**Background**
A wafer inspection tool has a small access door with a quarter-turn latch. Operators open it by hand, which stops the tool and brings people close to the wafers. We need an automated door opener: a module that moves up to the door, turns its latch, draws the door back, and shuts it again. The tool's controller drives it and reads its limits.

**Goals**
- Draw the door back at least 30 mm, against 50 N along the travel. The door may react straight along the latch axis.
- Turn the latch against 0.5 N m. It is thrown from 40° either side of its middle and must not be forced past 60°.
- Carry 0.3 kg of latch arm.
- Approach, unlatch and draw back within 8 s.
- Let a technician shift both travel limits by at least 2 mm in place.
- Read a broken limit wire as a limit reached.

**Constraints**
- Volume: 100 a year.
- Room, including movement and harness: 220 mm along the travel, 140 mm deep, 200 mm high. Mass: at most 1.5 kg.
- The travel is level. The latch axis leans 45° to it.
- The latch arm takes four M3 screws on an 18 mm circle.
- The tool offers a flat mounting face parallel to the latch axis, with four M4 screws on 14 x 8 mm (14 along the axis) and two 3 mm dowels 8 mm apart at the pattern's middle. The face will be placed to suit the module.
- The host's cable ends in a 26-way DIN 41651 socket, 1 A a way. It brings two reversible 24 V DC outputs with adjustable current limits, and 24 V, 10 mA contact inputs.
- Clean, dry indoor air at room temperature. Particle release will be measured on the first unit.

## Design

**What the leaning latch does to the loads**

The latch axis leans 45° to the travel. If the door reacts straight along that axis, 50 N of traverse force meets 50 / cos 45° = 71 N at the hub, and the same reaction lifts or presses the carriage with 50 N. I size the hub's bearings, the rail and the mounting for this case. If the door pushes along the travel instead, the hub sees 35 N along its axis and 35 N sideways.

**A still motor in a box, a light head on a rail**

The latch drive has to travel, because it turns the hub. The traverse drive doesn't. Carried on the carriage, a 24 mm motor would sweep 64 mm of the box over a 40 mm stroke, just where the limit adjusters go, and it would need moving leads. So the motor stands still, across the box, and a rack moves past it.

A leadscrew would also fit. With a 2 mm lead it turns at 600 rpm for 20 mm/s, but it needs a nut, two bearings and a coupling. The rack needs only a pinion on the gearmotor's own shaft.

The carriage rides on one 9 mm miniature rail, 115 mm long, on the top edge of a 10 mm base plate. I place the head so that the hub's axis, prolonged, passes within 5 mm of the rail block's middle as seen from the front. The door's push then hardly pitches the block. The hub does stand 59.5 mm in front of the rail, so 50 N rolls the block with 3.0 N m. Across the 9 mm rail that is a pair of 330 N, against a block rated at 2.55 kN.

**Traverse: 63 N where about 55 N is needed**

The door asks 50 N, and I allow 5 N for the wipers and friction, an estimate still to be tested. A brushed 24 V gearmotor, 150:1, gives 0.4 N m at 32 rpm. On a 6 mm pitch radius, less 5% in the mesh, that is 63 N; at 37.7 mm a turn it is 20 mm/s. A 0.22 A limit on the host's output holds the peak to 87 N.

The teeth are module 0.5 and engage over 5 mm. Bending in the pinion is 87 / (5 × 0.5 × 0.34) = 102 MPa, modest for 303 stainless, which yields at about 240. The rack is brass, which runs against stainless without galling. At the peak the teeth push the shaft with 87 / cos 20° = 93 N, 12 mm from the gearhead's face. The gearhead's bearings take 150 N at 10 mm, so the pinion has no bearing of its own.

Two 5 mm dowels in the base plate locate both the motor bridge and the motor plate, so the mesh needs no setting. For the play of these parts the centre distance is 0.1 mm wide. With the thinned teeth this leaves about 0.15 mm of play in the travel. The switches sense the carrier, so the play doesn't shift the limits.

**Limits that a technician can move**

Microswitches with normally closed contacts make a broken wire read as a limit, and need no supply as light barriers would. Three serve the traverse: one at each end and one that calls for slow approach. Each sits on an acetal block clamped between knurled nuts on an M3 rod; one turn moves it 0.5 mm. A fork on the block straddles the bridge. Without it, a 20 N finger push on the slow-down block, 37 mm out on the rod, would bend the rod by about 1 mm.

M4 set screws with urethane pads in the end plates are the hard stops, 40 mm of travel apart. The end switches open 1.3 and 1.7 mm before them, which leaves 37 mm.

**Latch: a short motor and a spindle of its own**

A gearmotor as long as the traverse's, 55 mm, would run through the top sheet, because the head leans over the box. A flat-motor type, 30 mm long and 500:1, ends about 5 mm above the sheet. It gives 0.6 N m at 10 rpm, or 60°/s.

Its shaft has no bearing rating to set against the door's 71 N. The hub therefore has a 6 mm stainless shaft in two 6 x 13 x 5 bearings, 8 mm apart between centres. The upper one is clamped by its flange and takes push and pull; a wave washer loads both. With 35 N sideways at the hub's face, the upper bearing carries 35 × 22.1 / 8 = 97 N, against a static rating of about 440 N; a longer arm adds 4 N a millimetre. An Oldham coupling keeps misalignment off the motor.

A cam on the coupling opens a switch at 43.5° each way. At 52° a hardened 2 mm pin meets the end of a groove under the hub. At the 0.8 N m current limit it takes 0.8 / 0.0095 = 84 N. Its bending stress is about 450 MPa, with 4.2 mm of lever, which suits hardened steel (over 1500 MPa); the running rotor's blow comes on top and has to be worked out.

**The foot and its small pattern**

The foot stands behind the base plate, parallel to the hub's axis. Two dowels 28.5 mm apart fix its angle; 71 N on a lever of up to 57 mm adds 142 N to each one's direct share of 35 N. The tool's pattern is the tighter spot. The hub is 78 mm in front of it, so 71 N twists it with 5.5 N m. With the direct share that is about 730 N on the more loaded dowel: 103 MPa in shear, where hardened pins bear some 1000. The same force tips the foot, on a lever of up to 101 mm from the face, with 7.2 N m: 256 N on each M4 screw, where even class A2-50 yields only at 1.8 kN.

**Made from bar, tube and sheet**

At 100 a year nothing justifies a mould or a die. Plates, bridge, foot, bracket and carriage are milled from 6061, with pockets down to 1.5 mm floors where mass can go. The head is sawn from 50.8 mm square tube with 6.35 mm walls, so its cavity comes free. The sheets are laser-cut 304. Hub, pinion, shaft and knurled nuts are turned. Aluminium is anodised with its fits masked; stainless is passivated.

Gearmotors, rail, bearings, switches, connectors and standard hardware are bought.

**Wires that follow the head**

The 26-way header sits on the top sheet. Ten wires go down into the box, to three switches and the still motor. A twelve-way high-flex ribbon loops to a junction board under the head. It is clamped at both ends, so its plugs and joints see no movement.

**Assembly and service**

The base plate gets its dowels, rail and foot, then the carriage with its rack. The bridge slides over its dowels, and the motor follows on its plate. Each end plate comes with its rod, switches and stop already fitted; then the top sheet goes on. The head is built on the bench around a cartridge of motor, coupling, switches and bearing block, slid in from behind. It joins the carriage with the ribbon and header attached. The bottom sheet closes the box.

Windows in the top sheet and in the head's roof let a key reach the switch screws. Four screws free the bottom sheet, and the connectors behind it.

**Check against the brief**

- Draw-back of 30 mm: met, 37 mm between switches.
- 50 N: met, 63 N rated; the drag is to be tested.
- Latch torque: met, 0.6 N m for 0.5.
- Latch angle: met, switches at 43.5°, stops at 52°. The stops are fixed.
- Payload of 0.3 kg: it adds only 3 N to the loads above, but 45 mm off the latch axis it takes 0.09 N m of the spare 0.1, before friction. Not shown until the buyer gives the arm's centre of mass.
- 8 s: met, about 5.6 s with the last 9 mm of the approach at half speed, or 5.2 s if the host can't halve its output.
- Limits shifted by 2 mm: met, by nuts and stop screws; the tightest nut has 2.6 mm to go.
- Broken wire: met.
- Room: met, about 192 x 124 x 180 mm of 220 x 140 x 200, swept and with harness.
- Mass: met, about 1.0 kg of 1.5 estimated.
- Connector, arm and mounting patterns: met, 26 ways, M3 on 18 mm, M4 on 14 x 8 mm with dowels 8 mm apart.
- Particles: to be tested. Rack and pinion run open, and the rail's wipers are the only seals.

Some weak spots stay open. There is no brake or encoder; only gear friction holds the position, which is to be tested. One M3 set screw holds the hub against the door's pull, which needs a pull test. The ribbon's bending life and the stiffness of the foot need tests too. The top sheet's front edge gives a little when the host's plug is pushed in; it needs a folded lip, which isn't in the model yet.

design.py (build123d, millimetres) builds the pieces and their assembly, and ends with product, the parts list, where each made piece names the folder of its shop programs. Its other words: bodies: what moves as one, the first standing still; joins: how the copies of a body hold; joints: a tree, each at 0 in the pose drawn; holds_by: the pair that keeps a setting, or hand, or load; stops: copies that meet at the end of a range; couples: gears, screws, belts and cables; followers: pushed along until they touch; cables: drawn only; order: each copy with the way it comes from, and how far; show: about six seconds of the product at work; stands: false if it is held, hung or bolted down; mounted: what a wall, door or bench holds; part_of: the larger machine; yearly: how many are made in a year; spec: the ratings, loads, sizes and flows of such a product; aside: pushed off its place meanwhile; drives: what moves each axis; tools: tool points with their payload. Part 1 of 3:

FILE: design.py
"""Automated door opener for a wafer inspection tool: a rack-driven traverse that carries a leaning head with a latch hub."""

import math
from collections import namedtuple

from build123d import *


# Box frame: x along the box, y in from its open face, z towards the head.
# Head frame: u across the head, y as before, w along the hub's axis, from the middle of the head.
TILT = 20
BOX_Z = 51.6
LEAN = 45
HEAD_X, HEAD_Z = -42.3, 62.4

# Box
BOX_L, BOX_H = 150, 50
BOX_D = 74
SHEET_T, TOP_T = 0.8, 1  # the top sheet carries the header and its clinch nuts
TOP_D = 63
END_T = 6.35
END_X = (BOX_L - END_T) / 2
WALL_X = BOX_L / 2 - END_T
TOP_SCREW_Y = {-1: (50, 58), 1: (20, 58)}
BOTTOM_SCREW_Y = (14, 62)
SPARE_Y, SPARE_Z = 5.5, 20.5  # two free holes in the right end plate
SERVICE_X, SERVICE_Y = ((-66, -29), (47, 66)), (39, 56)  # windows in the top sheet, to set and change the switches
END_POCKETS, END_POCKET_Z = ((4, 27.5), (38.5, 50)), (-15.5, 15.5)  # in the end plates' outer faces
WEB, POCKET_R = 1.5, 4.5  # the floor and the corners of every pocket

# Base plate and 9 mm miniature rail
BASE_T = 10
RAIL_Z, SHOULDER_H, SEAT_L = 20.5, 1.5, 124
BASE_POCKETS = ((-52, -31), (-15.5, 12.5), (28, 67))
POCKET_Z, BASE_WINDOW_Z = (-22, 10.5), (-22, 2.5)  # behind the bridge the pockets go through, to reach the switches' connectors
BASE_SCREW_Z, BASE_PIN_Z = (-17, 7), -5
RAIL_L, RAIL_W, RAIL_H, RAIL_WAIST, RAIL_PITCH, RAIL_HOLES, RAIL_SINK = 115, 9, 6.5, 7.4, 20, 6, 3.5
RAIL_Y = BOX_D + RAIL_W / 2
RUNNER_L, RUNNER_BODY, RUNNER_W, RUNNER_H, RUNNER_GAP = 39.9, 29.9, 20, 10, 2
RUNNER_GRID = [(x, y) for x in (-8, 8) for y in (-7.5, 7.5)]
TRAVEL = (-35, 5)

# Traverse drive
MOTOR_X = -1.5
BRIDGE_Y, BRIDGE_T, BRIDGE_Z = 52, 6, (-16.5, 6)
CROWN_L, CROWN_Z, CROWN_CUT, CROWN_R = 51, 18, 5.5, 3.5
BRIDGE_BORE, BRIDGE_SCREW_Z, STAY_Z = 15, (-11.5, 1), -8.5
BRIDGE_POCKETS, BRIDGE_POCKET_Z = ((-56.5, -32), (29, 56.5)), (-14, 3.5)  # in its back
PLATE_L, PLATE_H, PLATE_T, PLATE_CUT = 41, 32.5, 3, 3
PLATE_GRID = [(x, y) for x in (-17, 17) for y in (-10.3, 10.3)]
PLATE_PIN_D, PLATE_PIN_X, NOTCH_W, NOTCH_END = 5, 18.5, 5.1, 0.2
PLATE_PIN_L = 35  # the dowels stand in the base plate, and place bridge and motor under the rail
RECESS_D, RECESS_H = 27, 0.5
PLATE_Y = BRIDGE_Y - PLATE_T
MOTOR_Y = PLATE_Y + RECESS_H
MOTOR_D, GEARHEAD_L, MOTOR_L, MOTOR_BAND, MOTOR_CAP_D, MOTOR_CAP_L = 24, 26, 53.5, 7, 22, 1.5
MOTOR_SHAFT_D, MOTOR_FLAT, MOTOR_SHAFT_L, BOSS_D, BOSS_H, MOTOR_SCREW_R = 5, 2, 15, 10, 2.5, 9.5
MOTOR_TAG_R, MOTOR_CAP_TURN, CAN_LIP, CAP_LUG_W = 6, 15, 0.4, 4
MODULE, TEETH, PRESSURE_ANGLE, BACKLASH = 0.5, 24, 20, 0.04
MESH_GAP = 0.1  # on the centre distance, for the play of the dowels that fix it
PITCH_R, TOOTH_PITCH = MODULE * TEETH / 2, MODULE * math.pi
PINION_L, PINION_FACE, PINION_HUB_D, PINION_SCREW = 12, 5.8, 10, 3.1
PINION_Y = MOTOR_Y + MOTOR_SHAFT_L - PINION_L
RACK_X, RACK_L, RACK_TOOTHED, RACK_GAPS, RACK_BACK, RACK_EAR, RACK_SCREW_X = 15, 66, 54.4, 34, 5.9, 3, 30.2
CARRIER_Y, CARRIER_T, CARRIER_L, CAM_H = 59, 5, 72.5, 5.5
CARRIER_Z = PITCH_R + MESH_GAP + RACK_BACK
CARRIER_TAB, CARRIER_H, CARRIER_R = (-17, 27.5), 11.5, 2.5
CARRIER_SCREW_X, CARRIER_SCREW_Z = (-5.7, 16.3), 6.3
CARRIER_PIN_X, CARRIER_PIN_Z, CARRIER_PIN_IN = (-13, 23.5), 7.5, 2.5  # two dowels hold the rack parallel to the rail
RAMP_L, RAMP_H = 4, 2.2

# Carriage
CARRIAGE_Y, CARRIAGE_Z = CARRIER_Y + CARRIER_T, RAIL_Z + RUNNER_H
BAR_X, BAR_W, BAR_H = (-57, 43), 10, 10.5
SADDLE_L, SADDLE_BACK = 26, 11.5
APRON_X, APRON_H, APRON_R = -2, 17, 5.5
APRON_T, DATUM_H = RAIL_Y - RUNNER_W / 2 - CARRIAGE_Y, 3  # the apron's back is the shoulder for the rail block's reference side
BAR_SCREW_X, BAR_PIN_X, BAR_HOLE_Z = (-52, -39.5, 18, 30), (-46, 24), 6

# Switch adjusters and hard stops: the end switches open 1.3 and 1.7 before the pads meet, the slow-down switch at -25
ROD_Y, ROD_END = 33, 19
ROD_L, ROD_NUT_X = 60, (-WALL_X, BOX_L / 2)  # the right rod is locked from outside, which leaves its block room
THUMB_D, THUMB_T, THUMB_EDGE = 17, 3, 0.4
KNURLS, KNURL_DEPTH, KNURL_ANGLE = 40, 0.25, 40
BLOCK_T, BLOCK_X = 7.5, (-54.7, -31.3, 59.3)
BLOCK_NOSE, BLOCK_BACK, BLOCK_TOP, BLOCK_FOOT, BLOCK_BROW, BLOCK_CHIN = 6, BRIDGE_Y - ROD_Y - 0.05, 12, -19, 10, -13
GUARD_AT, GUARD_TOP, BLOCK_R = (2, 4.5), 22, 2.5  # the upstand in front of the switch's terminals
LEDGE_L, LEDGE_FRONT, LEDGE_H, DECK_T = 5, 9.5, 8, 4
NUT_WAY_AT, NUT_WAY_H = (7, 20.5), 6  # the opening under the deck, for the nut plate
SLOW_SHIFT = 4.5  # the slow-down switch stands further out, clear of the bridge's crown
FORK_L, FORK_LIP, FORK_PLAY, FORK_LEAD = BRIDGE_T, 4, 0.04, 0.4  # the fork takes a finger's push off the rod
FORK_END = BLOCK_BACK + FORK_L
STOP_Y, STOP_Z, STOP_L = 62.5, 15, 16
PAD_D, PAD_L, PAD_FLOOR, PAD_BORE = 6.5, 6, 2.5, 3.8
STOP_X = RACK_X + CARRIER_L / 2 + TRAVEL[1]

# Subminiature microswitch with roller lever
SWITCH_L, SWITCH_H, SWITCH_T, SWITCH_BELOW, SWITCH_PITCH = 12.8, 6.5, 5.8, 1.5, 6.5
LEVER_AT, LEVER_L, LEVER_W, LEVER_LIFT, ROLLER_D, ROLLER_RISE = (-5.4, 5.3), 10.8, 3.2, 12.5, 4.8, 3.4
PLUNGER_X, PLUNGER_D, TAG_PITCH, TAG_L = -1.5, 1.6, 5.08, 3.5
SWITCH_PRESSED = 11.7  # from its holes to the cam, for a switch that opens at 12.0 and bottoms at 11.5
SWITCH_SET, SLOT_W = 2, 2  # slots take up the scatter of that point: each switch is slid to its cam until it opens, then 0.3 further, and clamped
NUT_PLATE, SWITCH_WASHER_T = (11, 4, 2), 0.3
SWITCH_Y = CARRIER_Y - SWITCH_PRESSED

# Head: 2 x 2 x 1/4 inch square tube
HEAD_W, HEAD_WALL, HEAD_Y, HEAD_R = 50.8, 6.35, 2, 0.8
HEAD_D, HEAD_CUT = 56, 4
HEAD_TOP, HEAD_IN, HEAD_MID = HEAD_W / 2, HEAD_W / 2 - HEAD_WALL, (HEAD_W - HEAD_WALL) / 2
FACE_U, FACE_W = 11.3, (9.5, -6.5)
REAR_SCREWS = [(s * u, w) for s in (-1, 1) for u, w in ((FACE_U, HEAD_MID), (HEAD_MID, -2))]
REAR_PINS = [(s * HEAD_MID, 12) for s in (-1, 1)]
HUB_Y = 19
MOTOR_WAY = 25
WINDOW, WINDOW_AT = (28, 29), (31, -2.5)  # in both side walls, to slide the switches and reach their terminals
KEY_WINDOW, KEY_WINDOW_R = (13, 12), 20.5  # in the roof, over each switch's screws
BRACKET_Y = HEAD_Y + HEAD_D
BRACKET_T, BRACKET_R = CARRIAGE_Y - BRACKET_Y, 3.5
STRUT_U, STRUT_W, STRUT_FOOT = (21.8, 31.8), -14, 34
BRACKET_POCKET = 36

# Latch drive
HUB_D, HUB_T, HUB_GAP, HUB_EDGE = 27, 8.5, 3.8, 0.3
HUB_PCD, HUB_BOSS_D = 18, 8
HOUSING_L, HOUSING_W, HOUSING_T = 31.4, 26, 6.5
HOUSING_CUT = (9, 5)  # its rear corners make way for the key of the switches' screws
SPIGOT_D, SPIGOT_H, SPIGOT_PLAY = 23, 7, 0.06  # it stands above the thickest wall that the tube may have
LEG_T, LEG_H, LEG_BACK, LEG_HOLE_X, LEG_SCREW_Y, LEG_PIN_Y = 5, 12.3, 2.5, 13.2, -10.5, -0.3
ROOF_SCREW_Y, ROOF_PIN_X, ROOF_PIN_D, ROOF_PIN_L = 6, 13.6, 2, 8
# The upper bearing is clamped by its flange and takes the door's push and pull. The lower outer ring floats, and the wave washer presses it away from the upper one
BEARING_ID, BEARING_OD, BEARING_W, BEARING_LAND, BEARING_GAP = 6, 13, 5, 8.2, 0.25  # 686ZZ
FLANGE_D, FLANGE_T, FLANGE_NIP, FLANGE_ROOM = 15, 1.1, 0.03, 0.2  # F686ZZ
SPACER_H, OUTER_SPACER_D, WAVE_H, WAVE_T, COLLAR_D, COLLAR_H = 3, (10.8, 12.9), 0.8, 0.2, 8, 0.6  # the wave washer stands 1.18 high when free
CAP_D, CAP_BORE, CAP_T, CAP_SCREW_R = 24, 11, 1, 9.5
SHELF_L, SHELF_FRONT, SHELF_BACK, SHELF_T, SHELF_CUT = 32.6, 14, 22, 3, 2
LATCH_GEAR_L, LATCH_MOTOR_L, LATCH_SHAFT_L, LATCH_BOSS_H = 19, 30, 8, 1.5
# Oldham coupling: the cam on the motor's shaft, a disc with crossed slots, and the flange of the hub's shaft
COUPLING_D, COUPLING_L, COUPLING_GAP, LOBE_R, LOBE_HALF = 12, 5, 0.5, 8, 11
TENON_L, TENON_W, TENON_H, DISC_T, DISC_SLOT, SHAFT_FLANGE_H = 11.5, 3, 1.7, 5, 1.8, 1.5
SWITCH_R, SWITCH_SPLAY = 18.35, 32  # the switches open at 43.5 degrees each way, and the lobe's crest presses them 0.3 further from 50
SMALL_PIN_D = 2.5
SWING, HARD_STOP = 45, 52  # the latch's quarter turn, and the stops beyond it
# The stop pin stands in the bearing block, behind the shaft, and meets the ends of a curved groove under the hub: the spindle's bearings take its force
STOP_PIN_D, STOP_PIN_L, STOP_PIN_IN, STOP_PIN_R = 2, 10, 5.2, 9.5
GROOVE_W, GROOVE_H = 2.3, 1.9
GROOVE_HALF = HARD_STOP - math.degrees((GROOVE_W - STOP_PIN_D) / 2 / STOP_PIN_R)
HOUSING_BOTTOM = HEAD_IN - HOUSING_T
SHELF_TOP = HOUSING_BOTTOM - LEG_H
COUPLING_W = SHELF_TOP + COUPLING_GAP
CAP_W = HEAD_IN + SPIGOT_H + FLANGE_NIP
BEARING_AT = [CAP_W - 2 * BEARING_W - SPACER_H, CAP_W - BEARING_W]
HUB_W = HEAD_TOP + HUB_GAP
HUB_BOSS_H = HUB_W - CAP_W
SHAFT_W = BEARING_AT[0] - COLLAR_H - SHAFT_FLANGE_H - TENON_H
SHAFT_L, SHAFT_FLAT, SHAFT_FLAT_L = 28, 2.5, 7.5
RELIEF_D, RELIEF_W = 5.7, 1  # run-out for the grinding wheel
LEAD_IN, SHAFT_PLAY, SEAT_TIGHT = 0.3, 0.02, 0.005

# Mounting foot, parallel to the hub's axis
FOOT_AT, FOOT_W, FOOT_L, FOOT_D = (-41.9, -67.6), 12, 42, 22
FOOT_HOLE = 15
FOOT_WEB_T, FOOT_WEB_X, FOOT_WEB_Z, FOOT_ROOT = 7, (-67, -49), 20.5, 26
FOOT_SCREWS, FOOT_PINS = [(-58, z) for z in (9, -19.5)], [(-58, z) for z in (16.5, -12)]  # the dowels fix its angle and take the traverse's moment
HOST_ALONG, HOST_DEEP = (22, 36), (9, 17)

# Junction board under the head
BOARD_U, BOARD_W, BOARD_L, BOARD_T, BOARD_GAP = 19.2, 11, 55.5, 1.6, 4
BOARD_HOLE_U, BOARD_HOLE_Y = 21.4, (8.5, 52)  # the front screw passes behind the header's latch
BOARD_FACE = -HEAD_TOP - BOARD_GAP - BOARD_T
PAIR_Y, PAIR_PITCH, RIBBON_PLUG_Y = {"open": 13.8, "cw": 17.4, "motor": 21}, 2.54, 35.5
RIBBON_SOCKET, RIBBON_PLUG = (5, 17.3, 4), (3.6, 17, 4)
RIBBON_TOP = BOARD_T + RIBBON_SOCKET[2] + RIBBON_PLUG[2]
RIBBON_T = 0.9  # 28 AWG flat cable of 1.27 mm pitch
KEEPER_W, KEEPER_SPAN, KEEPER_LEG, KEEPER_T, KEEPER_PINCH = 6, 17.8, 4, 2.5, 0.2  # it holds the plug in, and pinches the ribbon on the plug's back
KEEPER_GAP = RIBBON_T - KEEPER_PINCH
KEEPER_H = RIBBON_TOP - BOARD_T + KEEPER_GAP
KEEPER_SCREW_Y = [s * (KEEPER_SPAN + KEEPER_LEG) / 2 for s in (-1, 1)]

# Latching header, 26 ways on 2.54 mm, for the host's cable
HEADER_X, HEADER_Y, HEADER_L, HEADER_W, HEADER_H = 36, 5.2, 62.4, 8.4, 16
HEADER_BODY, EAR_H, HEADER_SCREW_X, ARCH_L, ARCH_H, WAYS, WIRE_PITCH = 44, 7.2, 27.6, 33.4, 4.3, 26, 1.27
EAR_R, RIBBON_PAD_X, RIBBON_PAD = 2, 8.9, (15.2, HEADER_W, ARCH_H - RIBBON_T)  # the pad, 4 thick when free, clamps the ribbon against the arch's roof
LATCH_T, LATCH_SWING = 4.4, 63
LATCH_PIVOT, LATCH_ROOT, LATCH_SLOT = (-21.6, 11.8), 1.5, (2.2, 6.2)
LATCH_OUTLINE = [(-22.2, 10.5), (-21, 13.1), (-32.7, 19), (-32.2, 19.8), (-35.7, 22.6), (-40.2, 19.2), (-35.1, 16.2)]
CLINCH_D, WASHER_T, LOCK_T = 4.4, 0.5, 0.8
CLINCH_FLANGE_D, CLINCH_FLANGE_T = 5.6, 0.6  # under the sheet, so that the screw clamps the sheet

# Harness fittings
CLIP_D, CLIP_W, CLIP_T, CLIP_REACH, CLIP_TAB, CLIP_TURN = 14.6, 10, 1, 15.5, 7, 13
SOCKET_L, SOCKET_W, SOCKET_T, PLUG_L, PLUG_IN, PLUG_W, PLUG_T, POLE_PITCH = 10.5, 6.8, 4.4, 6.5, 5, 5.6, 3.2, 2
MARKER, FLAG, TAG, FERRULE = (16, 6.2, 3.4), (14, 9, 2.8), (7, 4.2, 3.8), (7, 7.2, 6)  # length, width, thickness
WRAP_D, WRAP_WALL, WRAP_PITCH, BRAID_WALL = 7.2, 0.5, 13, 0.3
WIRE_D = 1.05
TIE_Y = 22

# Middle lines of the wraps, in the box frame
DROP_WRAP = [(31, -3.5, 21.5), (37.5, -1, 14.5), (44, 2, 6.5), (47.5, 6, -2), (47.5, 12, -9.5)]
FLOOR_WRAP = [(48, 21, -20.5), (28, 21, -20.7), (8, 22, -20.7), (-11, 23, -20)]
REAR_WRAP = [(44, 24.5, -13), (35, 29, -15.5), (23, 31, -16)]
# Sleeves: the middle line, with width and thickness; the braids are smooth and their ends square
MOTOR_SLEEVE = [(0.5, -10, 3.5, 6.6, 6.6), (3, -10.5, 9.5, 6.6, 6.6), (7, -6, 13.5, 6.6, 6.6), (10, 4, 12.5, 6.6, 6.6), (11, 16, 10.5, 6.6, 6.6), (11.2, 28, 10, 6.6, 6.6)]
UPPER_BRAID = [(-14.5, 1, 7.5, 7, 6), (-10, -2.5, 9.5, 7.5, 5.5), (-2, -3.8, 11, 7.5, 5), (6.5, -4.2, 9.2, 7.2, 4.6), (15, -4.8, 8.8, 7.6, 4.6), (24, -4, 12.8, 8.5, 5.5), (31.5, 0, 17.5, 8, 6.5), (33.5, 8, 24, 7.5, 6.5), (31, 17, 26.5, 7, 6.5), (30, 26, 22, 7, 6.5), (30, 30, 14, 7, 6.5)]
MIDDLE_BRAID = [(-7.5, -8.8, 3.6, 6, 3.6), (-1, -8.8, 5.6, 6, 3.6), (5, -8.8, 4.8, 6, 3.6), (12, -8.8, 3.3, 6.5, 3.6), (26, -8.8, 3.4, 8, 3.4), (38, -8.6, 4.4, 8.8, 3.2), (41.5, -7.6, 4.6, 8.8, 3), (42.2, -5.6, 4.7, 8.8, 3), (41, -3.6, 4.7, 8.8, 3), (37.5, -2.6, 4.5, 8.4, 3.2), (31.5, -2.4, 3.5, 7.5, 3.4)]
LOWER_BRAID = [(-10, -10, -4.8, 9, 3.6), (-2, -10, -7, 8.8, 3.6), (9.5, -10, -10, 8.6, 3.4), (20, -10, -12, 9.4, 3.2), (25, -9, -12.6, 10, 3), (26.4, -6.4, -12.2, 10, 3), (24.5, -3.9, -11.2, 9, 3), (20, -2.8, -9.8, 8, 3.2), (15.5, -0.8, -8.6, 7, 3.6), (13, 3.5, -8, 6.5, 4)]
FRAYED_BRAID = [(16.5, -4, -23.5, 6, 6), (16.5, -7, -23.3, 6.5, 6.5), (16.5, -10.5, -23, 8.5, 8.5)]
# Markers and connectors: u, y, w and the way they point, in the head frame
MARKER_AT = {"open": (-17.8, -9, 1.3, 10), "left": (-31, -1, -8, 99), "long": (-20.8, -6, -24.2, 150), "mtr": (-10.7, -1.5, -20, 266),
             "bar": (20.8, -1.2, 0.1, 187), "feed": (8.5, -0.5, -15.5, -18), "orange": (11.2, -3, -35.5, 125)}
FLAG_AT = (-20.7, -10.5, -14.8, 15)
FERRULE_AT = (-12.4, -4.4, -35.1)
PLUG_AT = {"motor": (4, -15, -18.6, -26), "open": (-1.6, -9, -26.1, 131), "cw": (-24, -11.5, -28.4, 139)}
# The same in the box frame: the middle, and the way it points
BOX_PLUG_AT = {"box": ((19.8, 26, -5.4), (-0.25, 0.97, 0)),
               "slow": ((-45, 62.5, -11), (-1, 0, 0)), "left": ((-49, 69.5, -10), (1, 0, 0)), "right": ((47, 66, -10), (1, 0, 0))}  # behind the bridge
THREE_WAYS = ("left", "right")
TAG_AT = [((-35, 11, -17.2), (-0.75, 0.66, 0)), ((-19, 17.5, -17.6), (-1, 0.1, 0.1)), ((22.3, 12, -12.4), (-0.8, -0.2, 0.55))]

BOX = Pos(0, 0, BOX_Z) * Rot(0, TILT, 0)
HEAD = BOX * Pos(HEAD_X, 0, HEAD_Z) * Rot(0, -LEAN, 0)
SPINDLE = HEAD * Pos(0, HUB_Y, 0)
PX, NX, PY, NY, PZ, NZ = (1, 0, 0), (-1, 0, 0), (0, 1, 0), (0, -1, 0), (0, 0, 1), (0, 0, -1)
SIDES = (-1, 1)
ON_FLOOR = (Align.CENTER, Align.CENTER, Align.MIN)
HANGING = (Align.CENTER, Align.CENTER, Align.MAX)


def polar(r, angle):
    return r * math.cos(math.radians(angle)), r * math.sin(math.radians(angle))


def leaned(u, w):
    """A place in the head's directions, along and across the box."""
    c, s = polar(1, LEAN)
    return u * c - w * s, u * s + w * c


# ---------------------------------------------------------------- holes

PITCH = {1.6: 0.35, 2: 0.4, 2.5: 0.45, 3: 0.5, 4: 0.7}
CLEAR = {1.6: 2, 2: 2.4, 2.5: 2.9, 3: 3.4, 4: 4.5}
CBORE_D, CBORE_H = 6, 3.2  # for an M3 socket head
SLIP, TIGHT = 0.05, 0.02  # over and under size, of the reamers for dowels that slide and that are pressed in

# kind: drill, counterbore, countersink, tap or ream; face: the way its mouth looks; head: depth of the counterbore or width of the countersink
Holes = namedtuple("Holes", "kind d depth face at blind head", defaults=(False, 0))


def pilot_of(holes):
    """Diameter and depth of the drilled hole under a thread or a reamed hole."""
    if holes.kind == "tap":
        return round(holes.d - PITCH[holes.d], 2), holes.depth + 3 * PITCH[holes.d]
    return round(holes.d - 0.2, 1), holes.depth + 1


def mouth_of(holes):
    """Width of a hole's countersink or lead-in, if it has one."""
    return holes.head or (holes.d + 2 * LEAD_IN) * (holes.kind == "ream")


def hole_shape(holes):
    r, deep = holes.d / 2, holes.depth
    wall = [(r, 0), (r, -deep), (0, -deep)]
    if holes.kind == "counterbore":
        wall[:1] = [(CBORE_D / 2, 0), (CBORE_D / 2, -holes.head), (r, -holes.head)]
    elif mouth_of(holes):
        wall[:1] = [(mouth_of(holes) / 2, 0), (r, r - mouth_of(holes) / 2)]
    if holes.blind:
        d, end = pilot_of(holes)
        wall[-1:] = [(d / 2, -deep), (d / 2, -end), (0, -end - 0.3 * d)]
    return turned([(0, 0.1), (wall[0][0], 0.1), *wall])


def turned(outline):
    with BuildPart() as part:
        with BuildSketch(Plane.XZ):
            Polygon(*outline, align=None)
        revolve(axis=Axis.Z)
    return part.part


def seats(holes, lift=0):
    """A place at the mouth of each hole, lifted along it, with z pointing out."""
    return [Plane(Vector(at) + Vector(holes.face) * lift, z_dir=holes.face).location for at in holes.at]


def cut_holes(table):
    for holes in table.values():
        shape = hole_shape(holes)
        with Locations(*seats(holes)):
            add(shape, mode=Mode.SUBTRACT)


def end_plate_holes(side):
    outer, z = (0, 0, side), side * END_T / 2
    table = dict(
        rod=Holes("tap", 3, END_T, outer, [(ROD_Y, 0, z)]),
        stop=Holes("tap", 4, END_T, outer, [(STOP_Y, STOP_Z, z)]),
        bridge=Holes("counterbore", CLEAR[3], END_T, outer, [(BRIDGE_Y + BRIDGE_T / 2, y, z) for y in BRIDGE_SCREW_Z], head=CBORE_H),
        top=Holes("tap", 3, 6, PY, [(x, BOX_H / 2, 0) for x in TOP_SCREW_Y[side]], True),
        bottom=Holes("tap", 3, 6, NY, [(x, -BOX_H / 2, 0) for x in BOTTOM_SCREW_Y], True),
        base=Holes("tap", 3, 7.5, PX, [(BOX_D, y, 0) for y in BASE_SCREW_Z], True),
        pin=Holes("ream", 3 + SLIP, 4.5, PX, [(BOX_D, BASE_PIN_Z, 0)], True))
    if side > 0:
        table["spare"] = Holes("tap", 3, END_T, outer, [(SPARE_Y, s * SPARE_Z, z) for s in SIDES])
    return table


STAY_X, PIN_X = [MOTOR_X + s * CROWN_L / 2 for s in SIDES], [MOTOR_X + s * PLATE_PIN_X for s in SIDES]
TOP_SHEET_HOLES = dict(
    screws=Holes("drill", CLEAR[3], TOP_T, PZ, [(s * END_X, y, TOP_T) for s in SIDES for y in TOP_SCREW_Y[s]]),
    nuts=Holes("drill", CLINCH_D, TOP_T, NZ, [(HEADER_X + s * HEADER_SCREW_X, HEADER_Y, 0) for s in SIDES]))
BOTTOM_SHEET_HOLES = dict(screws=Holes("drill", CLEAR[3], SHEET_T, NZ, [(s * END_X, y, 0) for s in SIDES for y in BOTTOM_SCREW_Y]))
BASE_HOLES = dict(
    ends=Holes("drill", CLEAR[3], BASE_T, NZ, [(s * END_X, y, -BASE_T) for s in SIDES for y in BASE_SCREW_Z]),
    pins=Holes("ream", 3 - TIGHT, BASE_T, PZ, [(s * END_X, BASE_PIN_Z, 0) for s in SIDES]),
    foot_pins=Holes("ream", 3 - TIGHT, BASE_T, NZ, [(*at, -BASE_T) for at in FOOT_PINS]),
    bridge_pins=Holes("ream", PLATE_PIN_D - TIGHT, BASE_T, PZ, [(x, 0, 0) for x in PIN_X]),
    foot=Holes("tap", 4, BASE_T, PZ, [(*at, 0) for at in FOOT_SCREWS]),
    stays=Holes("tap", 3, BASE_T, PZ, [(x, STAY_Z, 0) for x in STAY_X]),
    rail=Holes("tap", 3, 6, PY, [((k - (RAIL_HOLES - 1) / 2) * RAIL_PITCH, RAIL_Z, -RAIL_W / 2) for k in range(RAIL_HOLES)], True))
BRIDGE_HOLES = dict(
    plate=Holes("tap", 3, BRIDGE_T, PZ, [(MOTOR_X + x, y, 0) for x, y in PLATE_GRID]),
    pins=Holes("ream", PLATE_PIN_D + SLIP, BRIDGE_T, NZ, [(x, 0, -BRIDGE_T) for x in PIN_X]),
    stays=Holes("counterbore", CLEAR[3], BRIDGE_T, PZ, [(x, STAY_Z, 0) for x in STAY_X], head=CBORE_H),
    left=Holes("tap", 3, 8, NX, [(-WALL_X, y, -BRIDGE_T / 2) for y in BRIDGE_SCREW_Z], True),
    right=Holes("tap", 3, 8, PX, [(WALL_X, y, -BRIDGE_T / 2) for y in BRIDGE_SCREW_Z], True))
PLATE_HOLES = dict(
    screws=Holes("drill", CLEAR[3], PLATE_T, PZ, [(x, y, 0) for x, y in PLATE_GRID]),
    pilot=Holes("ream", BOSS_D + 0.05, PLATE_T - RECESS_H, PZ, [(0, 0, -RECESS_H)]),
    motor=Holes("countersink", CLEAR[2.5], PLATE_T, NZ, [(s * MOTOR_SCREW_R, 0, -PLATE_T) for s in SIDES], head=5.6))
PINION_HOLES = dict(screw=Holes("tap", 3, 3.8, PX, [(PINION_HUB_D / 2, 0, PINION_SCREW)]))
RACK_HOLES = dict(screws=Holes("drill", CLEAR[2], RACK_EAR, NY, [(s * RACK_SCREW_X, RACK_BACK - RACK_EAR, -CARRIER_T / 2) for s in SIDES]))
CARRIER_HOLES = dict(
    screws=Holes("counterbore", CLEAR[3], CARRIER_T, PZ, [(x, CARRIER_SCREW_Z, 0) for x in CARRIER_SCREW_X], head=CBORE_H),
    pins=Holes("ream", SMALL_PIN_D + SLIP, CARRIER_PIN_IN + 0.3, NZ, [(x, CARRIER_PIN_Z, -CARRIER_T) for x in CARRIER_PIN_X], True),
    rack=Holes("tap", 2, CAM_H, NY, [(s * RACK_SCREW_X, 0, -CARRIER_T / 2) for s in SIDES]))
CARRIAGE_HOLES = dict(
    runner=Holes("counterbore", CLEAR[3], BAR_H, PY, [(x, BAR_H, CARRIAGE_Y - RAIL_Y - y) for x, y in RUNNER_GRID], head=3),
    bracket=Holes("drill", CLEAR[3], BAR_W, NZ, [(x, BAR_HOLE_Z, -BAR_W) for x in BAR_SCREW_X]),
    pins=Holes("ream", 3 - TIGHT, BAR_W, PZ, [(x, BAR_HOLE_Z, 0) for x in BAR_PIN_X]),
    carrier_pins=Holes("ream", SMALL_PIN_D - TIGHT, APRON_T, PZ, [(RACK_X + x, CARRIER_Z + CARRIER_PIN_Z - CARRIAGE_Z, 0) for x in CARRIER_PIN_X]),
    carrier=Holes("tap", 3, APRON_T, PZ, [(RACK_X + x, CARRIER_Z + CARRIER_SCREW_Z - CARRIAGE_Z, 0) for x in CARRIER_SCREW_X]))
BRACKET_HOLES = dict(
    head=Holes("drill", CLEAR[3], BRACKET_T, NZ, [(*leaned(*at), -BRACKET_T) for at in REAR_SCREWS]),
    head_pins=Holes("ream", 3 + SLIP, BRACKET_T, PZ, [(*leaned(*at), 0) for at in REAR_PINS]),
    bar=Holes("tap", 3, BRACKET_T, PZ, [(x - HEAD_X, CARRIAGE_Z + BAR_HOLE_Z - HEAD_Z, 0) for x in BAR_SCREW_X]),
    bar_pins=Holes("ream", 3 + SLIP, BRACKET_T, NZ, [(x - HEAD_X, CARRIAGE_Z + BAR_HOLE_Z - HEAD_Z, -BRACKET_T) for x in BAR_PIN_X]))
CAP_GRID = [polar(CAP_SCREW_R, 45 + 90 * k) for k in range(4)]
ROOF_GRID = [(s * LEG_HOLE_X, k * ROOF_SCREW_Y) for s in SIDES for k in SIDES]
FRAME_HOLES = dict(
    face=Holes("tap", 3, 6.5, NY, [(s * u, 0, w) for s in (1, -1) for u, w in ((FACE_U, HEAD_MID), *((HEAD_MID, w) for w in FACE_W))], True, 3.6),
    rear=Holes("tap", 3, 7, PY, [(u, HEAD_D, w) for u, w in REAR_SCREWS], True),
    pins=Holes("ream", 3 - TIGHT, 5, PY, [(u, HEAD_D, w) for u, w in REAR_PINS], True),
    block=Holes("drill", CLEAR[2.5], HEAD_WALL, PZ, [(x, HUB_Y - HEAD_Y + y, HEAD_TOP) for x, y in ROOF_GRID]),
    block_pin=Holes("ream", ROOF_PIN_D + SLIP, HEAD_WALL, PZ, [(ROOF_PIN_X, HUB_Y - HEAD_Y, HEAD_TOP)]),
    board=Holes("tap", 3, 7, NZ, [(BOARD_HOLE_U, y, -HEAD_TOP) for y in BOARD_HOLE_Y], True))
HOUSING_HOLES = dict(
    cap=Holes("tap", 1.6, 5.5, PZ, [(x, y, SPIGOT_H) for x, y in CAP_GRID], True),
    roof=Holes("tap", 2.5, HOUSING_T, PZ, [(x, y, 0) for x, y in ROOF_GRID], True),
    roof_pin=Holes("ream", ROOF_PIN_D, ROOF_PIN_L / 2, PZ, [(ROOF_PIN_X, 0, 0)], True),  # H7 for an m6 pin
    stop_pin=Holes("ream", STOP_PIN_D, STOP_PIN_IN, PZ, [(0, STOP_PIN_R, SPIGOT_H)], True),  # H7 for an m6 pin, which the hub shuts in
    shelf=Holes("tap", 2, 6, NZ, [(s * LEG_HOLE_X, LEG_SCREW_Y, SHELF_TOP - HEAD_IN) for s in SIDES], True),
    pins=Holes("ream", SMALL_PIN_D - TIGHT, 3, NZ, [(s * LEG_HOLE_X, LEG_PIN_Y, SHELF_TOP - HEAD_IN) for s in SIDES], True))
SHELF_HOLES = dict(
    pilot=Holes("ream", BOSS_D + 0.05, SHELF_T, NZ, [(0, 0, -SHELF_T)]),
    motor=Holes("countersink", CLEAR[2.5], SHELF_T, PZ, [(0, s * MOTOR_SCREW_R, 0) for s in SIDES], head=5.6),
    legs=Holes("drill", CLEAR[2], SHELF_T, NZ, [(s * LEG_HOLE_X, LEG_SCREW_Y, -SHELF_T) for s in SIDES]),
    pins=Holes("ream", SMALL_PIN_D + SLIP, SHELF_T, PZ, [(s * LEG_HOLE_X, LEG_PIN_Y, 0) for s in SIDES]))
COUPLING_HOLES = dict(
    bore=Holes("ream", MOTOR_SHAFT_D, COUPLING_L + TENON_H, NZ, [(0, 0, 0)]),
    motor=Holes("tap", 3, 4.5, PX, [(COUPLING_D / 2, 0, COUPLING_L / 2)]))
HUB_HOLES = dict(
    arm=Holes("tap", 3, 5, PZ, [(*polar(HUB_PCD / 2, 45 + 90 * k), HUB_T) for k in range(4)], True),
    screw=Holes("tap", 3, HUB_D / 2, PY, [(0, HUB_D / 2, HUB_T / 2)]))
THUMB_HOLES = dict(rod=Holes("tap", 3, THUMB_T, PZ, [(0, 0, THUMB_T)]))
CAP_HOLES = dict(
    screws=Holes("drill", CLEAR[1.6], CAP_T, PZ, [(x, y, CAP_T) for x, y in CAP_GRID]),
    stop_pin=Holes("drill", CLEAR[STOP_PIN_D], CAP_T, PZ, [(0, STOP_PIN_R, CAP_T)]))
BLOCK_HOLES = dict(rod=Holes("ream", 3 + SLIP, BLOCK_T, NZ, [(0, 0, -BLOCK_T / 2)]))
NUT_PLATE_HOLES = dict(screws=Holes("tap", 1.6, NUT_PLATE[2], PZ, [(s * SWITCH_PITCH / 2, 0, NUT_PLATE[2]) for s in SIDES]))
FOOT_TURN = Rot(0, 0, -LEAN) * Pos(-FOOT_AT[0], -FOOT_AT[1])  # from the box's directions into the foot's own


def on_foot(x, z, deep=0):
    return tuple((FOOT_TURN * Pos(x, z, -deep)).position)


FOOT_HOLES = dict(
    screws=Holes("drill", CLEAR[4], FOOT_WEB_T, NZ, [on_foot(*at, FOOT_WEB_T) for at in FOOT_SCREWS]),
    pins=Holes("ream", 3 + SLIP, FOOT_WEB_T, PZ, [on_foot(*at) for at in FOOT_PINS]),
    tip=Holes("tap", 3, 7, PZ, [(0, FOOT_HOLE, 0)], True),
    host=Holes("tap", 4, FOOT_W, NX, [(-FOOT_W / 2, y, -z) for y in HOST_ALONG for z in HOST_DEEP]),
    host_pins=Holes("ream", 3, FOOT_W, NX, [(-FOOT_W / 2, sum(HOST_ALONG) / 2, -z) for z in HOST_DEEP]))
BOARD_HOLES = dict(
    screws=Holes("drill", 3.2, BOARD_T, PZ, [(BOARD_U - BOARD_HOLE_U, y, BOARD_T) for y in BOARD_HOLE_Y]),
    keeper=Holes("drill", 2.2, BOARD_T, NZ, [(0, RIBBON_PLUG_Y + y, 0) for y in KEEPER_SCREW_Y]),
    key=Holes("drill", 1.5, BOARD_T, PZ, [(0.5, RIBBON_PLUG_Y + 8.4, BOARD_T)]))  # for the ribbon plug's polarising peg
KEEPER_HOLES = dict(screws=Holes("tap", 2, 7, NZ, [(0, y, 0) for y in KEEPER_SCREW_Y], True))


# ---------------------------------------------------------------- made pieces: the box

def pockets(spans, heights):
    """A row of rounded rectangles, each from left to right, all between two heights."""
    with BuildSketch() as row:
        for left, right in spans:
            with Locations(((left + right) / 2, sum(heights) / 2)):
                RectangleRounded(right - left, heights[1] - heights[0], POCKET_R)
    return row.sketch


def make_top_sheet():
    with BuildPart() as sheet:
        with BuildSketch():
            Rectangle(BOX_L, TOP_D, align=(Align.CENTER, Align.MIN))
            add(pockets(SERVICE_X, SERVICE_Y), mode=Mode.SUBTRACT)
        extrude(amount=TOP_T)
        cut_holes(TOP_SHEET_HOLES)
    return sheet.part


def make_bottom_sheet():
    with BuildPart() as sheet:
        with BuildSketch():
            Rectangle(BOX_L, BOX_D, align=(Align.CENTER, Align.MIN))
        extrude(amount=SHEET_T)
        cut_holes(BOTTOM_SHEET_HOLES)
    return sheet.part


def end_plate(side):
    with BuildPart() as plate:
        with BuildSketch():
            Rectangle(BOX_D, BOX_H, align=(Align.MIN, Align.CENTER))
        extrude(amount=END_T / 2, both=True)
        extrude(Pos(0, 0, side * END_T / 2) * pockets(END_POCKETS, END_POCKET_Z), amount=side * (WEB - END_T), mode=Mode.SUBTRACT)
        cut_holes(end_plate_holes(side))
    return plate.part


def make_left_end_plate():
    return end_plate(-1)


def make_right_end_plate():
    return end_plate(1)


def rail_seat(top):
    """What is cut out of the base plate's top edge, down to that height."""
    with BuildSketch() as seat:
        with Locations((0, top)):
            RectangleRounded(SEAT_L + 2 * POCKET_R, BOX_H, POCKET_R, align=(Align.CENTER, Align.MIN))
    return seat.sketch


def make_base_plate():
    with BuildPart() as base:
        with BuildSketch():
            Rectangle(BOX_L, BOX_H)
        extrude(amount=-BASE_T)
        extrude(rail_seat(RAIL_Z + SHOULDER_H), amount=-BASE_T, mode=Mode.SUBTRACT)
        extrude(rail_seat(RAIL_Z), amount=-RAIL_W, mode=Mode.SUBTRACT)  # seat and shoulder for a 9 mm miniature rail
        extrude(pockets(BASE_POCKETS, POCKET_Z), amount=WEB - BASE_T, mode=Mode.SUBTRACT)
        extrude(pockets(BASE_POCKETS, BASE_WINDOW_Z), amount=-BASE_T, mode=Mode.SUBTRACT)
        cut_holes(BASE_HOLES)
    return base.part


def foot_leg():
    with BuildSketch() as leg:
        Rectangle(FOOT_W, FOOT_L, align=(Align.CENTER, Align.MIN))
    return leg.sketch


def foot_outline():
    left, right = FOOT_WEB_X
    root, heel = (FOOT_W / 2, FOOT_ROOT), (FOOT_W / 2, FOOT_L)
    rise = lambda at, x: (at[0] + (x - FOOT_AT[0] - leaned(*at)[0]) / math.cos(math.radians(LEAN)), at[1])
    with BuildSketch() as outline:
        Polygon((-FOOT_W / 2, 0), (FOOT_W / 2, 0), root, rise(root, right), on_foot(right, FOOT_WEB_Z)[:2], on_foot(left, FOOT_WEB_Z)[:2], rise(heel, left), (-FOOT_W / 2, FOOT_L), align=None)
        fillet([outline.vertices().sort_by_distance(at)[0] for at in (root, rise(heel, left))], POCKET_R + 1)
    return outline.sketch


def make_foot():
    with BuildPart() as foot:
        extrude(foot_outline(), amount=-FOOT_WEB_T)
        extrude(foot_leg(), amount=-FOOT_D)
        cut_holes(FOOT_HOLES)
    return foot.part


def bridge_outline():
    (low, high), (left, right) = BRIDGE_Z, STAY_X
    with BuildSketch() as outline:
        Polygon((-WALL_X, low), (WALL_X, low), (WALL_X, high), (right, high), (right, CROWN_Z - CROWN_CUT), (right - CROWN_CUT, CROWN_Z),
                (left + CROWN_CUT, CROWN_Z), (left, CROWN_Z - CROWN_CUT), (left, high), (-WALL_X, high), align=None)
        fillet([outline.vertices().sort_by_distance((x, high))[0] for x in STAY_X], CROWN_R)
    return outline.sketch


def make_motor_bridge():
    with BuildPart() as bridge:
        extrude(bridge_outline(), amount=-BRIDGE_T)
        extrude(Pos(0, 0, -BRIDGE_T) * pockets(BRIDGE_POCKETS, BRIDGE_POCKET_Z), amount=BRIDGE_T - WEB, mode=Mode.SUBTRACT)
        with Locations((MOTOR_X, 0)):
            Cylinder(BRIDGE_BORE / 2, BRIDGE_T, align=HANGING, mode=Mode.SUBTRACT)
        cut_holes(BRIDGE_HOLES)
    return bridge.part


def motor_plate_outline():
    with BuildSketch() as outline:
        Rectangle(PLATE_L, PLATE_H)
        chamfer(outline.vertices(), PLATE_CUT)
        with Locations(*[(s * (PLATE_PIN_X - NOTCH_END + NOTCH_W / 2), 0) for s in SIDES]):
            SlotCenterToCenter(NOTCH_W, NOTCH_W, mode=Mode.SUBTRACT)
    return outline.sketch


def make_motor_plate():
    with BuildPart() as plate:
        extrude(motor_plate_outline(), amount=-PLATE_T)
        Cylinder(RECESS_D / 2, RECESS_H, align=HANGING, mode=Mode.SUBTRACT)
        cut_holes(PLATE_HOLES)
    return plate.part


def pinion_outline():
    base, root, tip = PITCH_R * math.cos(math.radians(PRESSURE_ANGLE)), PITCH_R - 1.25 * MODULE, PITCH_R + MODULE
    involute = lambda r: math.degrees(math.tan(math.acos(base / r)) - math.acos(base / r))
    half = lambda r: math.degrees((TOOTH_PITCH / 2 - BACKLASH) / 2 / PITCH_R) + involute(PITCH_R) - involute(r)
    radii, step = [base + (tip - base) * k / 4 for k in range(5)], 360 / TEETH
    with BuildSketch() as outline:
        with BuildLine():
            for a in [k * step for k in range(TEETH)]:
                for s in SIDES:
                    Line(polar(root, a + s * half(base)), polar(base, a + s * half(base)))
                    Spline(*[polar(r, a + s * half(r)) for r in radii])
                ThreePointArc(polar(tip, a - half(tip)), polar(tip, a), polar(tip, a + half(tip)))
                ThreePointArc(polar(root, a + half(base)), polar(root, a + step / 2), polar(root, a + step - half(base)))
        make_face()
    return outline.sketch


def bore_outline(d, low, high):
    """A bore with a lead-in at both ends."""
    r = d / 2
    return [(0, low), (r + LEAD_IN, low), (r, low + LEAD_IN), (r, high - LEAD_IN), (r + LEAD_IN, high), (0, high)]


def make_pinion():
    with BuildPart() as pinion:
        Cylinder(PINION_HUB_D / 2, PINION_L, align=ON_FLOOR)
        extrude(Pos(0, 0, PINION_L) * pinion_outline(), amount=PINION_FACE, dir=NZ)
        add(turned(bore_outline(MOTOR_SHAFT_D, 0, PINION_L)), mode=Mode.SUBTRACT)
        cut_holes(PINION_HOLES)
    return pinion.part


def make_rack():
    slope, half = math.tan(math.radians(PRESSURE_ANGLE)), (TOOTH_PITCH / 2 + BACKLASH) / 2
    mouth, floor = half + slope * MODULE, half - slope * 1.25 * MODULE
    with BuildPart() as rack:
        with BuildSketch():
            with Locations((0, RACK_BACK)):
                Rectangle(RACK_L, RACK_EAR, align=(Align.CENTER, Align.MAX))
                Rectangle(RACK_TOOTHED, RACK_BACK + MODULE, align=(Align.CENTER, Align.MAX))
            with GridLocations(TOOTH_PITCH, 1, RACK_GAPS, 1):
                Polygon((-mouth, -MODULE), (mouth, -MODULE), (floor, 1.25 * MODULE), (-floor, 1.25 * MODULE), align=None, mode=Mode.SUBTRACT)
        extrude(amount=-CARRIER_T)
        cut_holes(RACK_HOLES)
    return rack.part


def carrier_outline():
    (left, right), end = CARRIER_TAB, CARRIER_L / 2
    with BuildSketch() as outline:
        Polygon((-end, 0), (end, 0), (end, CAM_H), (right, CAM_H), (right, CARRIER_H), (left, CARRIER_H), (left, CAM_H), (-end, CAM_H), align=None)
        fillet([outline.vertices().sort_by_distance((x, CAM_H))[0] for x in CARRIER_TAB], CARRIER_R)
    return outline.sketch


def carrier_plan():
    """The carrier from above: a ramp at each end lifts the switch rollers."""
    end = CARRIER_L / 2
    return [(-end, -CARRIER_T), (end, -CARRIER_T), (end, -RAMP_H), (end - RAMP_L, 0), (RAMP_L - end, 0), (-end, -RAMP_H)]


def make_rack_carrier():
    with BuildPart() as carrier:
        extrude(carrier_outline(), amount=-CARRIER_T)
        with BuildSketch(Plane.XZ):
            Polygon(*carrier_plan(), align=None)
        extrude(amount=-CARRIER_H, mode=Mode.INTERSECT)
        cut_holes(CARRIER_HOLES)
    return carrier.part


def carriage_outline():
    left, right = BAR_X
    with BuildSketch() as outline:
        Polygon((left, -DATUM_H), (APRON_X, -DATUM_H), (APRON_X, -APRON_H), (right, -APRON_H), (right, BAR_H), (left, BAR_H), align=None)
        fillet(outline.vertices().sort_by_distance((APRON_X, -DATUM_H))[0], APRON_R)
    return outline.sketch


def carriage_bar(left, right):
    with BuildSketch() as bar:
        with Locations((left, 0)):
            Rectangle(right - left, BAR_H, align=(Align.MIN, Align.MIN))
    return bar.sketch


SADDLE_D = RAIL_Y + SADDLE_BACK - CARRIAGE_Y


def make_carriage():
    with BuildPart() as carriage:
        extrude(carriage_outline(), amount=-APRON_T)
        extrude(carriage_bar(*BAR_X), amount=-BAR_W)
        extrude(carriage_bar(-SADDLE_L / 2, SADDLE_L / 2), amount=-SADDLE_D)
        cut_holes(CARRIAGE_HOLES)
    return carriage.part


FORK_Z = BRIDGE_Z[0] - FORK_PLAY / 2, BRIDGE_Z[1] + FORK_PLAY / 2


def block_outline():
    heel, (front, back) = BRIDGE_Z[0] - FORK_LIP, GUARD_AT
    roots = (back, BLOCK_TOP), (front, BLOCK_BROW)
    with BuildSketch() as outline:
        Polygon((-BLOCK_NOSE, BLOCK_CHIN), (BLOCK_NOSE, BLOCK_FOOT), (FORK_END, heel), (FORK_END, BLOCK_TOP), roots[0], (back, GUARD_TOP), (front, GUARD_TOP), roots[1], (-BLOCK_NOSE, BLOCK_BROW), align=None)
        fillet([outline.vertices().sort_by_distance(at)[0] for at in roots], BLOCK_R)
    return outline.sketch


def block_ledge():
    with BuildSketch() as ledge:
        with Locations((FORK_END, BLOCK_TOP)):
            Rectangle(FORK_END - LEDGE_FRONT, LEDGE_H, align=(Align.MAX, Align.MAX))
    return ledge.sketch


def nut_way():
    front, back = NUT_WAY_AT
    with BuildSketch() as way:
        with Locations((front, BLOCK_TOP - DECK_T)):
            RectangleRounded(back - front, NUT_WAY_H, BLOCK_R, align=(Align.MIN, Align.MAX))
    return way.sketch


def block_seat(shift):
    """The place of a block's switch, with y towards the cam and z out of the deck."""
    return Plane((SWITCH_Y - ROD_Y, BLOCK_TOP, -LEDGE_L / 2 - shift), x_dir=PZ, z_dir=PY).location


def switch_slots():
    with BuildSketch() as slots:
        with GridLocations(SWITCH_PITCH, 1, 2, 1):
            SlotCenterToCenter(2 * SWITCH_SET, SLOT_W, rotation=90)
    return slots.sketch


def fork_gap():
    low, high = FORK_Z
    with BuildSketch() as gap:
        Polygon((BLOCK_BACK, low), (FORK_END - FORK_LEAD, low), (FORK_END, low - FORK_LEAD), (FORK_END, high + FORK_LEAD), (FORK_END - FORK_LEAD, high), (BLOCK_BACK, high), align=None)
    return gap.sketch


def switch_block(shift):
    reach = BLOCK_T / 2 + LEDGE_L + shift
    with BuildPart() as block:
        extrude(block_outline(), amount=BLOCK_T / 2, both=True)
        extrude(block_ledge(), amount=-reach)
        extrude(fork_gap(), amount=reach, both=True, mode=Mode.SUBTRACT)  # it straddles the bridge, so it can't turn on the rod
        extrude(nut_way(), amount=reach, both=True, mode=Mode.SUBTRACT)
        extrude(block_seat(shift) * switch_slots(), amount=-DECK_T, mode=Mode.SUBTRACT)
        with Locations((BLOCK_BACK, 0, -shift)):
            Box(FORK_L, BLOCK_TOP, BLOCK_T + shift, align=Align.MIN, mode=Mode.SUBTRACT)  # the upper lip clears the bridge's crown
        cut_holes(BLOCK_HOLES)
    return block.part


def make_switch_block():
    return switch_block(0)


def make_slow_down_block():
    return switch_block(SLOW_SHIFT)


def make_nut_plate():
    with BuildPart() as plate:
        Box(*NUT_PLATE, align=ON_FLOOR)
        cut_holes(NUT_PLATE_HOLES)
    return plate.part

def make_knurled_nut():
    with BuildPart() as nut:
        Cylinder(THUMB_D / 2, THUMB_T, align=ON_FLOOR)
        chamfer(nut.edges().filter_by(GeomType.CIRCLE), THUMB_EDGE)
        for s in SIDES:  # diamond knurl
            with PolarLocations(THUMB_D / 2 - KNURL_DEPTH, KNURLS):
                with Locations(Location((0, 0, THUMB_T / 2), (s * KNURL_ANGLE, 0, -45))):
                    Box(1, 1, 2 * THUMB_T, align=(Align.MIN, Align.MIN, Align.CENTER), mode=Mode.SUBTRACT)
        cut_holes(THUMB_HOLES)
    return nut.part


# ---------------------------------------------------------------- made pieces: the head

def bracket_outline():
    low, high = CARRIAGE_Z - HEAD_Z, CARRIAGE_Z + BAR_H - HEAD_Z
    diagonal = 1 / math.sin(math.radians(LEAN))
    meets = lambda u, z: (u * diagonal - z, z)  # where a line along the hub's axis crosses that height
    inner, outer = STRUT_U
    hollows = [leaned(inner, -HEAD_TOP), meets(inner, high), meets(outer, high), meets(-HEAD_TOP, high), leaned(HEAD_TOP, STRUT_W + outer - HEAD_TOP)]
    with BuildSketch() as outline:
        Polygon(leaned(HEAD_TOP, HEAD_TOP), leaned(-HEAD_TOP, HEAD_TOP), hollows[3], (hollows[3][0], low), (low + HEAD_TOP * diagonal, low), hollows[0], hollows[1],
                (hollows[1][0], low), (STRUT_FOOT - HEAD_X, low), (STRUT_FOOT - HEAD_X, high), hollows[2], leaned(outer, STRUT_W), hollows[4], align=None)
        fillet([outline.vertices().sort_by_distance(at)[0] for at in hollows], BRACKET_R)
    return outline.sketch


def bracket_pocket():
    with BuildSketch() as pocket:
        RectangleRounded(BRACKET_POCKET, BRACKET_POCKET, POCKET_R + 1, rotation=LEAN)
    return pocket.sketch


def make_head_bracket():
    with BuildPart() as bracket:
        extrude(bracket_outline(), amount=-BRACKET_T)
        extrude(bracket_pocket(), amount=WEB - BRACKET_T, mode=Mode.SUBTRACT)
        cut_holes(BRACKET_HOLES)
    return bracket.part


def motor_way():
    """The slot in the head's floor through which the latch motor slides in from behind."""
    with BuildSketch() as way:
        with Locations((0, HUB_Y - HEAD_Y + HEAD_D / 2)):
            SlotCenterToCenter(HEAD_D, MOTOR_WAY, rotation=90)
    return way.sketch


def window():
    with BuildSketch() as opening:
        with Locations(WINDOW_AT):
            RectangleRounded(*WINDOW, POCKET_R)
    return opening.sketch


def splayed(radius):
    """A place for each latch switch at that distance from the hub's axis, with y pointing away from it."""
    return [Rot(0, 0, -s * SWITCH_SPLAY) * Pos(0, radius) for s in SIDES]


def key_windows():
    with BuildSketch() as openings:
        with Locations((0, HUB_Y - HEAD_Y)):
            with Locations(*splayed(KEY_WINDOW_R)):
                RectangleRounded(*KEY_WINDOW, POCKET_R)
    return openings.sketch


def make_head_frame():
    with BuildPart() as frame:
        with BuildSketch(Plane.XZ) as section:
            Rectangle(HEAD_W, HEAD_W)
            lowest, *others = section.vertices().sort_by_distance((-HEAD_TOP, -HEAD_TOP))
            chamfer(lowest, HEAD_CUT)  # clears the top sheet's screws
            fillet([section.vertices().sort_by_distance(corner)[0] for corner in others], HEAD_R)
            Rectangle(2 * HEAD_IN, 2 * HEAD_IN, mode=Mode.SUBTRACT)
        extrude(amount=-HEAD_D)
        extrude(motor_way(), amount=-HEAD_TOP, mode=Mode.SUBTRACT)
        extrude(Plane.YZ * window(), amount=HEAD_TOP, both=True, mode=Mode.SUBTRACT)
        extrude(key_windows(), amount=HEAD_TOP, mode=Mode.SUBTRACT)
        with Locations((0, HUB_Y - HEAD_Y)):
            Cylinder((SPIGOT_D + SPIGOT_PLAY) / 2, HEAD_TOP, align=ON_FLOOR, mode=Mode.SUBTRACT)
        cut_holes(FRAME_HOLES)
    return frame.part


def housing_outline():
    (across, along), x, y = HOUSING_CUT, HOUSING_L / 2, HOUSING_W / 2
    with BuildSketch() as outline:
        Polygon((-x, -y), (x, -y), (x, y - along), (x - across, y), (across - x, y), (-x, y - along), align=None)
    return outline.sketch


def housing_legs():
    with BuildSketch() as legs:
        with Locations(*[(s * (HOUSING_L - LEG_T) / 2, LEG_BACK) for s in SIDES]):
            Rectangle(LEG_T, HOUSING_W / 2 + LEG_BACK, align=(Align.CENTER, Align.MAX))
    return legs.sketch


FLANGE_SEAT = SPIGOT_H + FLANGE_NIP - FLANGE_T


def make_bearing_block():
    seat, recess = BEARING_OD / 2, (FLANGE_D + FLANGE_ROOM) / 2
    with BuildPart() as block:
        extrude(housing_outline(), amount=-HOUSING_T)
        Cylinder(SPIGOT_D / 2, SPIGOT_H, align=ON_FLOOR)
        chamfer(block.edges().group_by(Axis.Z)[-1], LEAD_IN)
        extrude(housing_legs(), amount=-HOUSING_T - LEG_H)
        add(turned([(0, SPIGOT_H), (recess, SPIGOT_H), (recess, FLANGE_SEAT), (seat + LEAD_IN, FLANGE_SEAT), (seat, FLANGE_SEAT - LEAD_IN), (seat, -HOUSING_T), (0, -HOUSING_T)]), mode=Mode.SUBTRACT)  # H7 seat for an F686 and a 686 bearing
        cut_holes(HOUSING_HOLES)
    return block.part


def shelf_outline():
    with BuildSketch() as outline:
        with Locations((0, SHELF_BACK)):
            Rectangle(SHELF_L, SHELF_BACK + SHELF_FRONT, align=(Align.CENTER, Align.MAX))
        chamfer(outline.vertices().group_by(Axis.Y)[-1], SHELF_CUT)
    return outline.sketch


def make_motor_shelf():
    with BuildPart() as shelf:
        extrude(shelf_outline(), amount=-SHELF_T)
        for seat in splayed(SWITCH_R):
            extrude(seat * switch_slots(), amount=-SHELF_T, mode=Mode.SUBTRACT)
        cut_holes(SHELF_HOLES)
    return shelf.part


def coupling_outline():
    """The cam, with its lobe behind."""
    r = COUPLING_D / 2
    flank = LOBE_HALF + math.degrees(math.acos(r / LOBE_R))
    with BuildSketch() as outline:
        with BuildLine():
            CenterArc((0, 0), LOBE_R, 90 - LOBE_HALF, 2 * LOBE_HALF)
            for s in SIDES:
                Line(polar(LOBE_R, 90 - s * LOBE_HALF), polar(r, 90 - s * flank))
                ThreePointArc(polar(r, 90 - s * flank), (s * r, 0), (0, -r))
        make_face()
    return outline.sketch


def make_coupling():
    with BuildPart() as coupling:
        extrude(coupling_outline(), amount=COUPLING_L, dir=PZ)
        Box(TENON_L, TENON_W, COUPLING_L + TENON_H, align=ON_FLOOR)
        cut_holes(COUPLING_HOLES)
    return coupling.part


def make_coupling_disc():
    half = (TENON_W + SLIP) / 2
    wall = [(half + LEAD_IN, 0), (half, LEAD_IN), (half, DISC_SLOT)]
    with BuildPart() as disc:
        Cylinder(COUPLING_D / 2, DISC_T, align=ON_FLOOR)
        for plane in (Plane.YZ, Plane((0, 0, DISC_T), x_dir=PX, z_dir=PY)):
            with BuildSketch(plane):
                Polygon(*wall, *[(-x, y) for x, y in reversed(wall)], align=None)
            extrude(amount=COUPLING_D, both=True, mode=Mode.SUBTRACT)
    return disc.part


def shaft_profile():
    r, low, high = BEARING_ID / 2, TENON_H + SHAFT_FLANGE_H, BEARING_AT[0] - SHAFT_W
    end, k5, seat = r - SHAFT_PLAY / 2, r + SEAT_TIGHT / 2, CAP_W - SHAFT_W  # the bearings are pressed on a ground k5 seat; the hub slides on
    return [(COUPLING_D / 2, 0), (COUPLING_D / 2, low), (COLLAR_D / 2, low), (COLLAR_D / 2, high), (k5, high), (k5, seat), (end, seat + LEAD_IN), (end, SHAFT_L - LEAD_IN), (end - LEAD_IN, SHAFT_L)]


def make_hub_shaft():
    with BuildPart() as shaft:
        add(turned([(0, 0), *shaft_profile(), (0, SHAFT_L)]))
        with Locations((0, 0, BEARING_AT[0] - SHAFT_W)):
            add(make_ring(RELIEF_D, COLLAR_D, RELIEF_W), mode=Mode.SUBTRACT)
        with GridLocations(COUPLING_D + TENON_W, 1, 2, 1):
            Box(COUPLING_D, COUPLING_D, TENON_H, align=ON_FLOOR, mode=Mode.SUBTRACT)  # the tenon is left
        with Locations((0, SHAFT_FLAT, SHAFT_L)):
            Box(BEARING_ID, BEARING_ID, SHAFT_FLAT_L, align=(Align.CENTER, Align.MIN, Align.MAX), mode=Mode.SUBTRACT)  # flat for the hub's set screw
    return shaft.part


def hub_profile():
    r, boss, e = HUB_D / 2, HUB_BOSS_D / 2, HUB_EDGE
    return [(boss, -HUB_BOSS_H), (boss, 0), (r - e, 0), (r, e), (r, HUB_T - e), (r - e, HUB_T)]


def stop_groove():
    with BuildSketch() as groove:
        with BuildLine(mode=Mode.PRIVATE):
            middle = CenterArc((0, 0), STOP_PIN_R, 90 - GROOVE_HALF, 2 * GROOVE_HALF)
        SlotArc(middle, GROOVE_W)
    return groove.sketch


def make_hub():
    with BuildPart() as hub:
        add(turned([(0, -HUB_BOSS_H), *hub_profile(), (0, HUB_T)]))
        add(turned(bore_outline(BEARING_ID, -HUB_BOSS_H, HUB_T)), mode=Mode.SUBTRACT)  # 6 H7
        extrude(stop_groove(), amount=GROOVE_H, dir=PZ, mode=Mode.SUBTRACT)
        cut_holes(HUB_HOLES)
    return hub.part


def make_bearing_cap():
    with BuildPart() as cap:
        with BuildSketch():
            Circle(CAP_D / 2)
            Circle(CAP_BORE / 2, mode=Mode.SUBTRACT)
        extrude(amount=CAP_T)
        cut_holes(CAP_HOLES)
    return cap.part


def make_junction_board():
    with BuildPart() as board:
        with BuildSketch():
            Rectangle(BOARD_W, BOARD_L, align=(Align.CENTER, Align.MIN))
        extrude(amount=BOARD_T)
        cut_holes(BOARD_HOLES)
    return board.part


def make_ribbon_keeper():
    with BuildPart() as keeper:
        Box(KEEPER_W, KEEPER_SPAN + 2 * KEEPER_LEG, KEEPER_H + KEEPER_T, align=ON_FLOOR)
        Box(KEEPER_W, KEEPER_SPAN, KEEPER_H, align=ON_FLOOR, mode=Mode.SUBTRACT)
        cut_holes(KEEPER_HOLES)
    return keeper.part
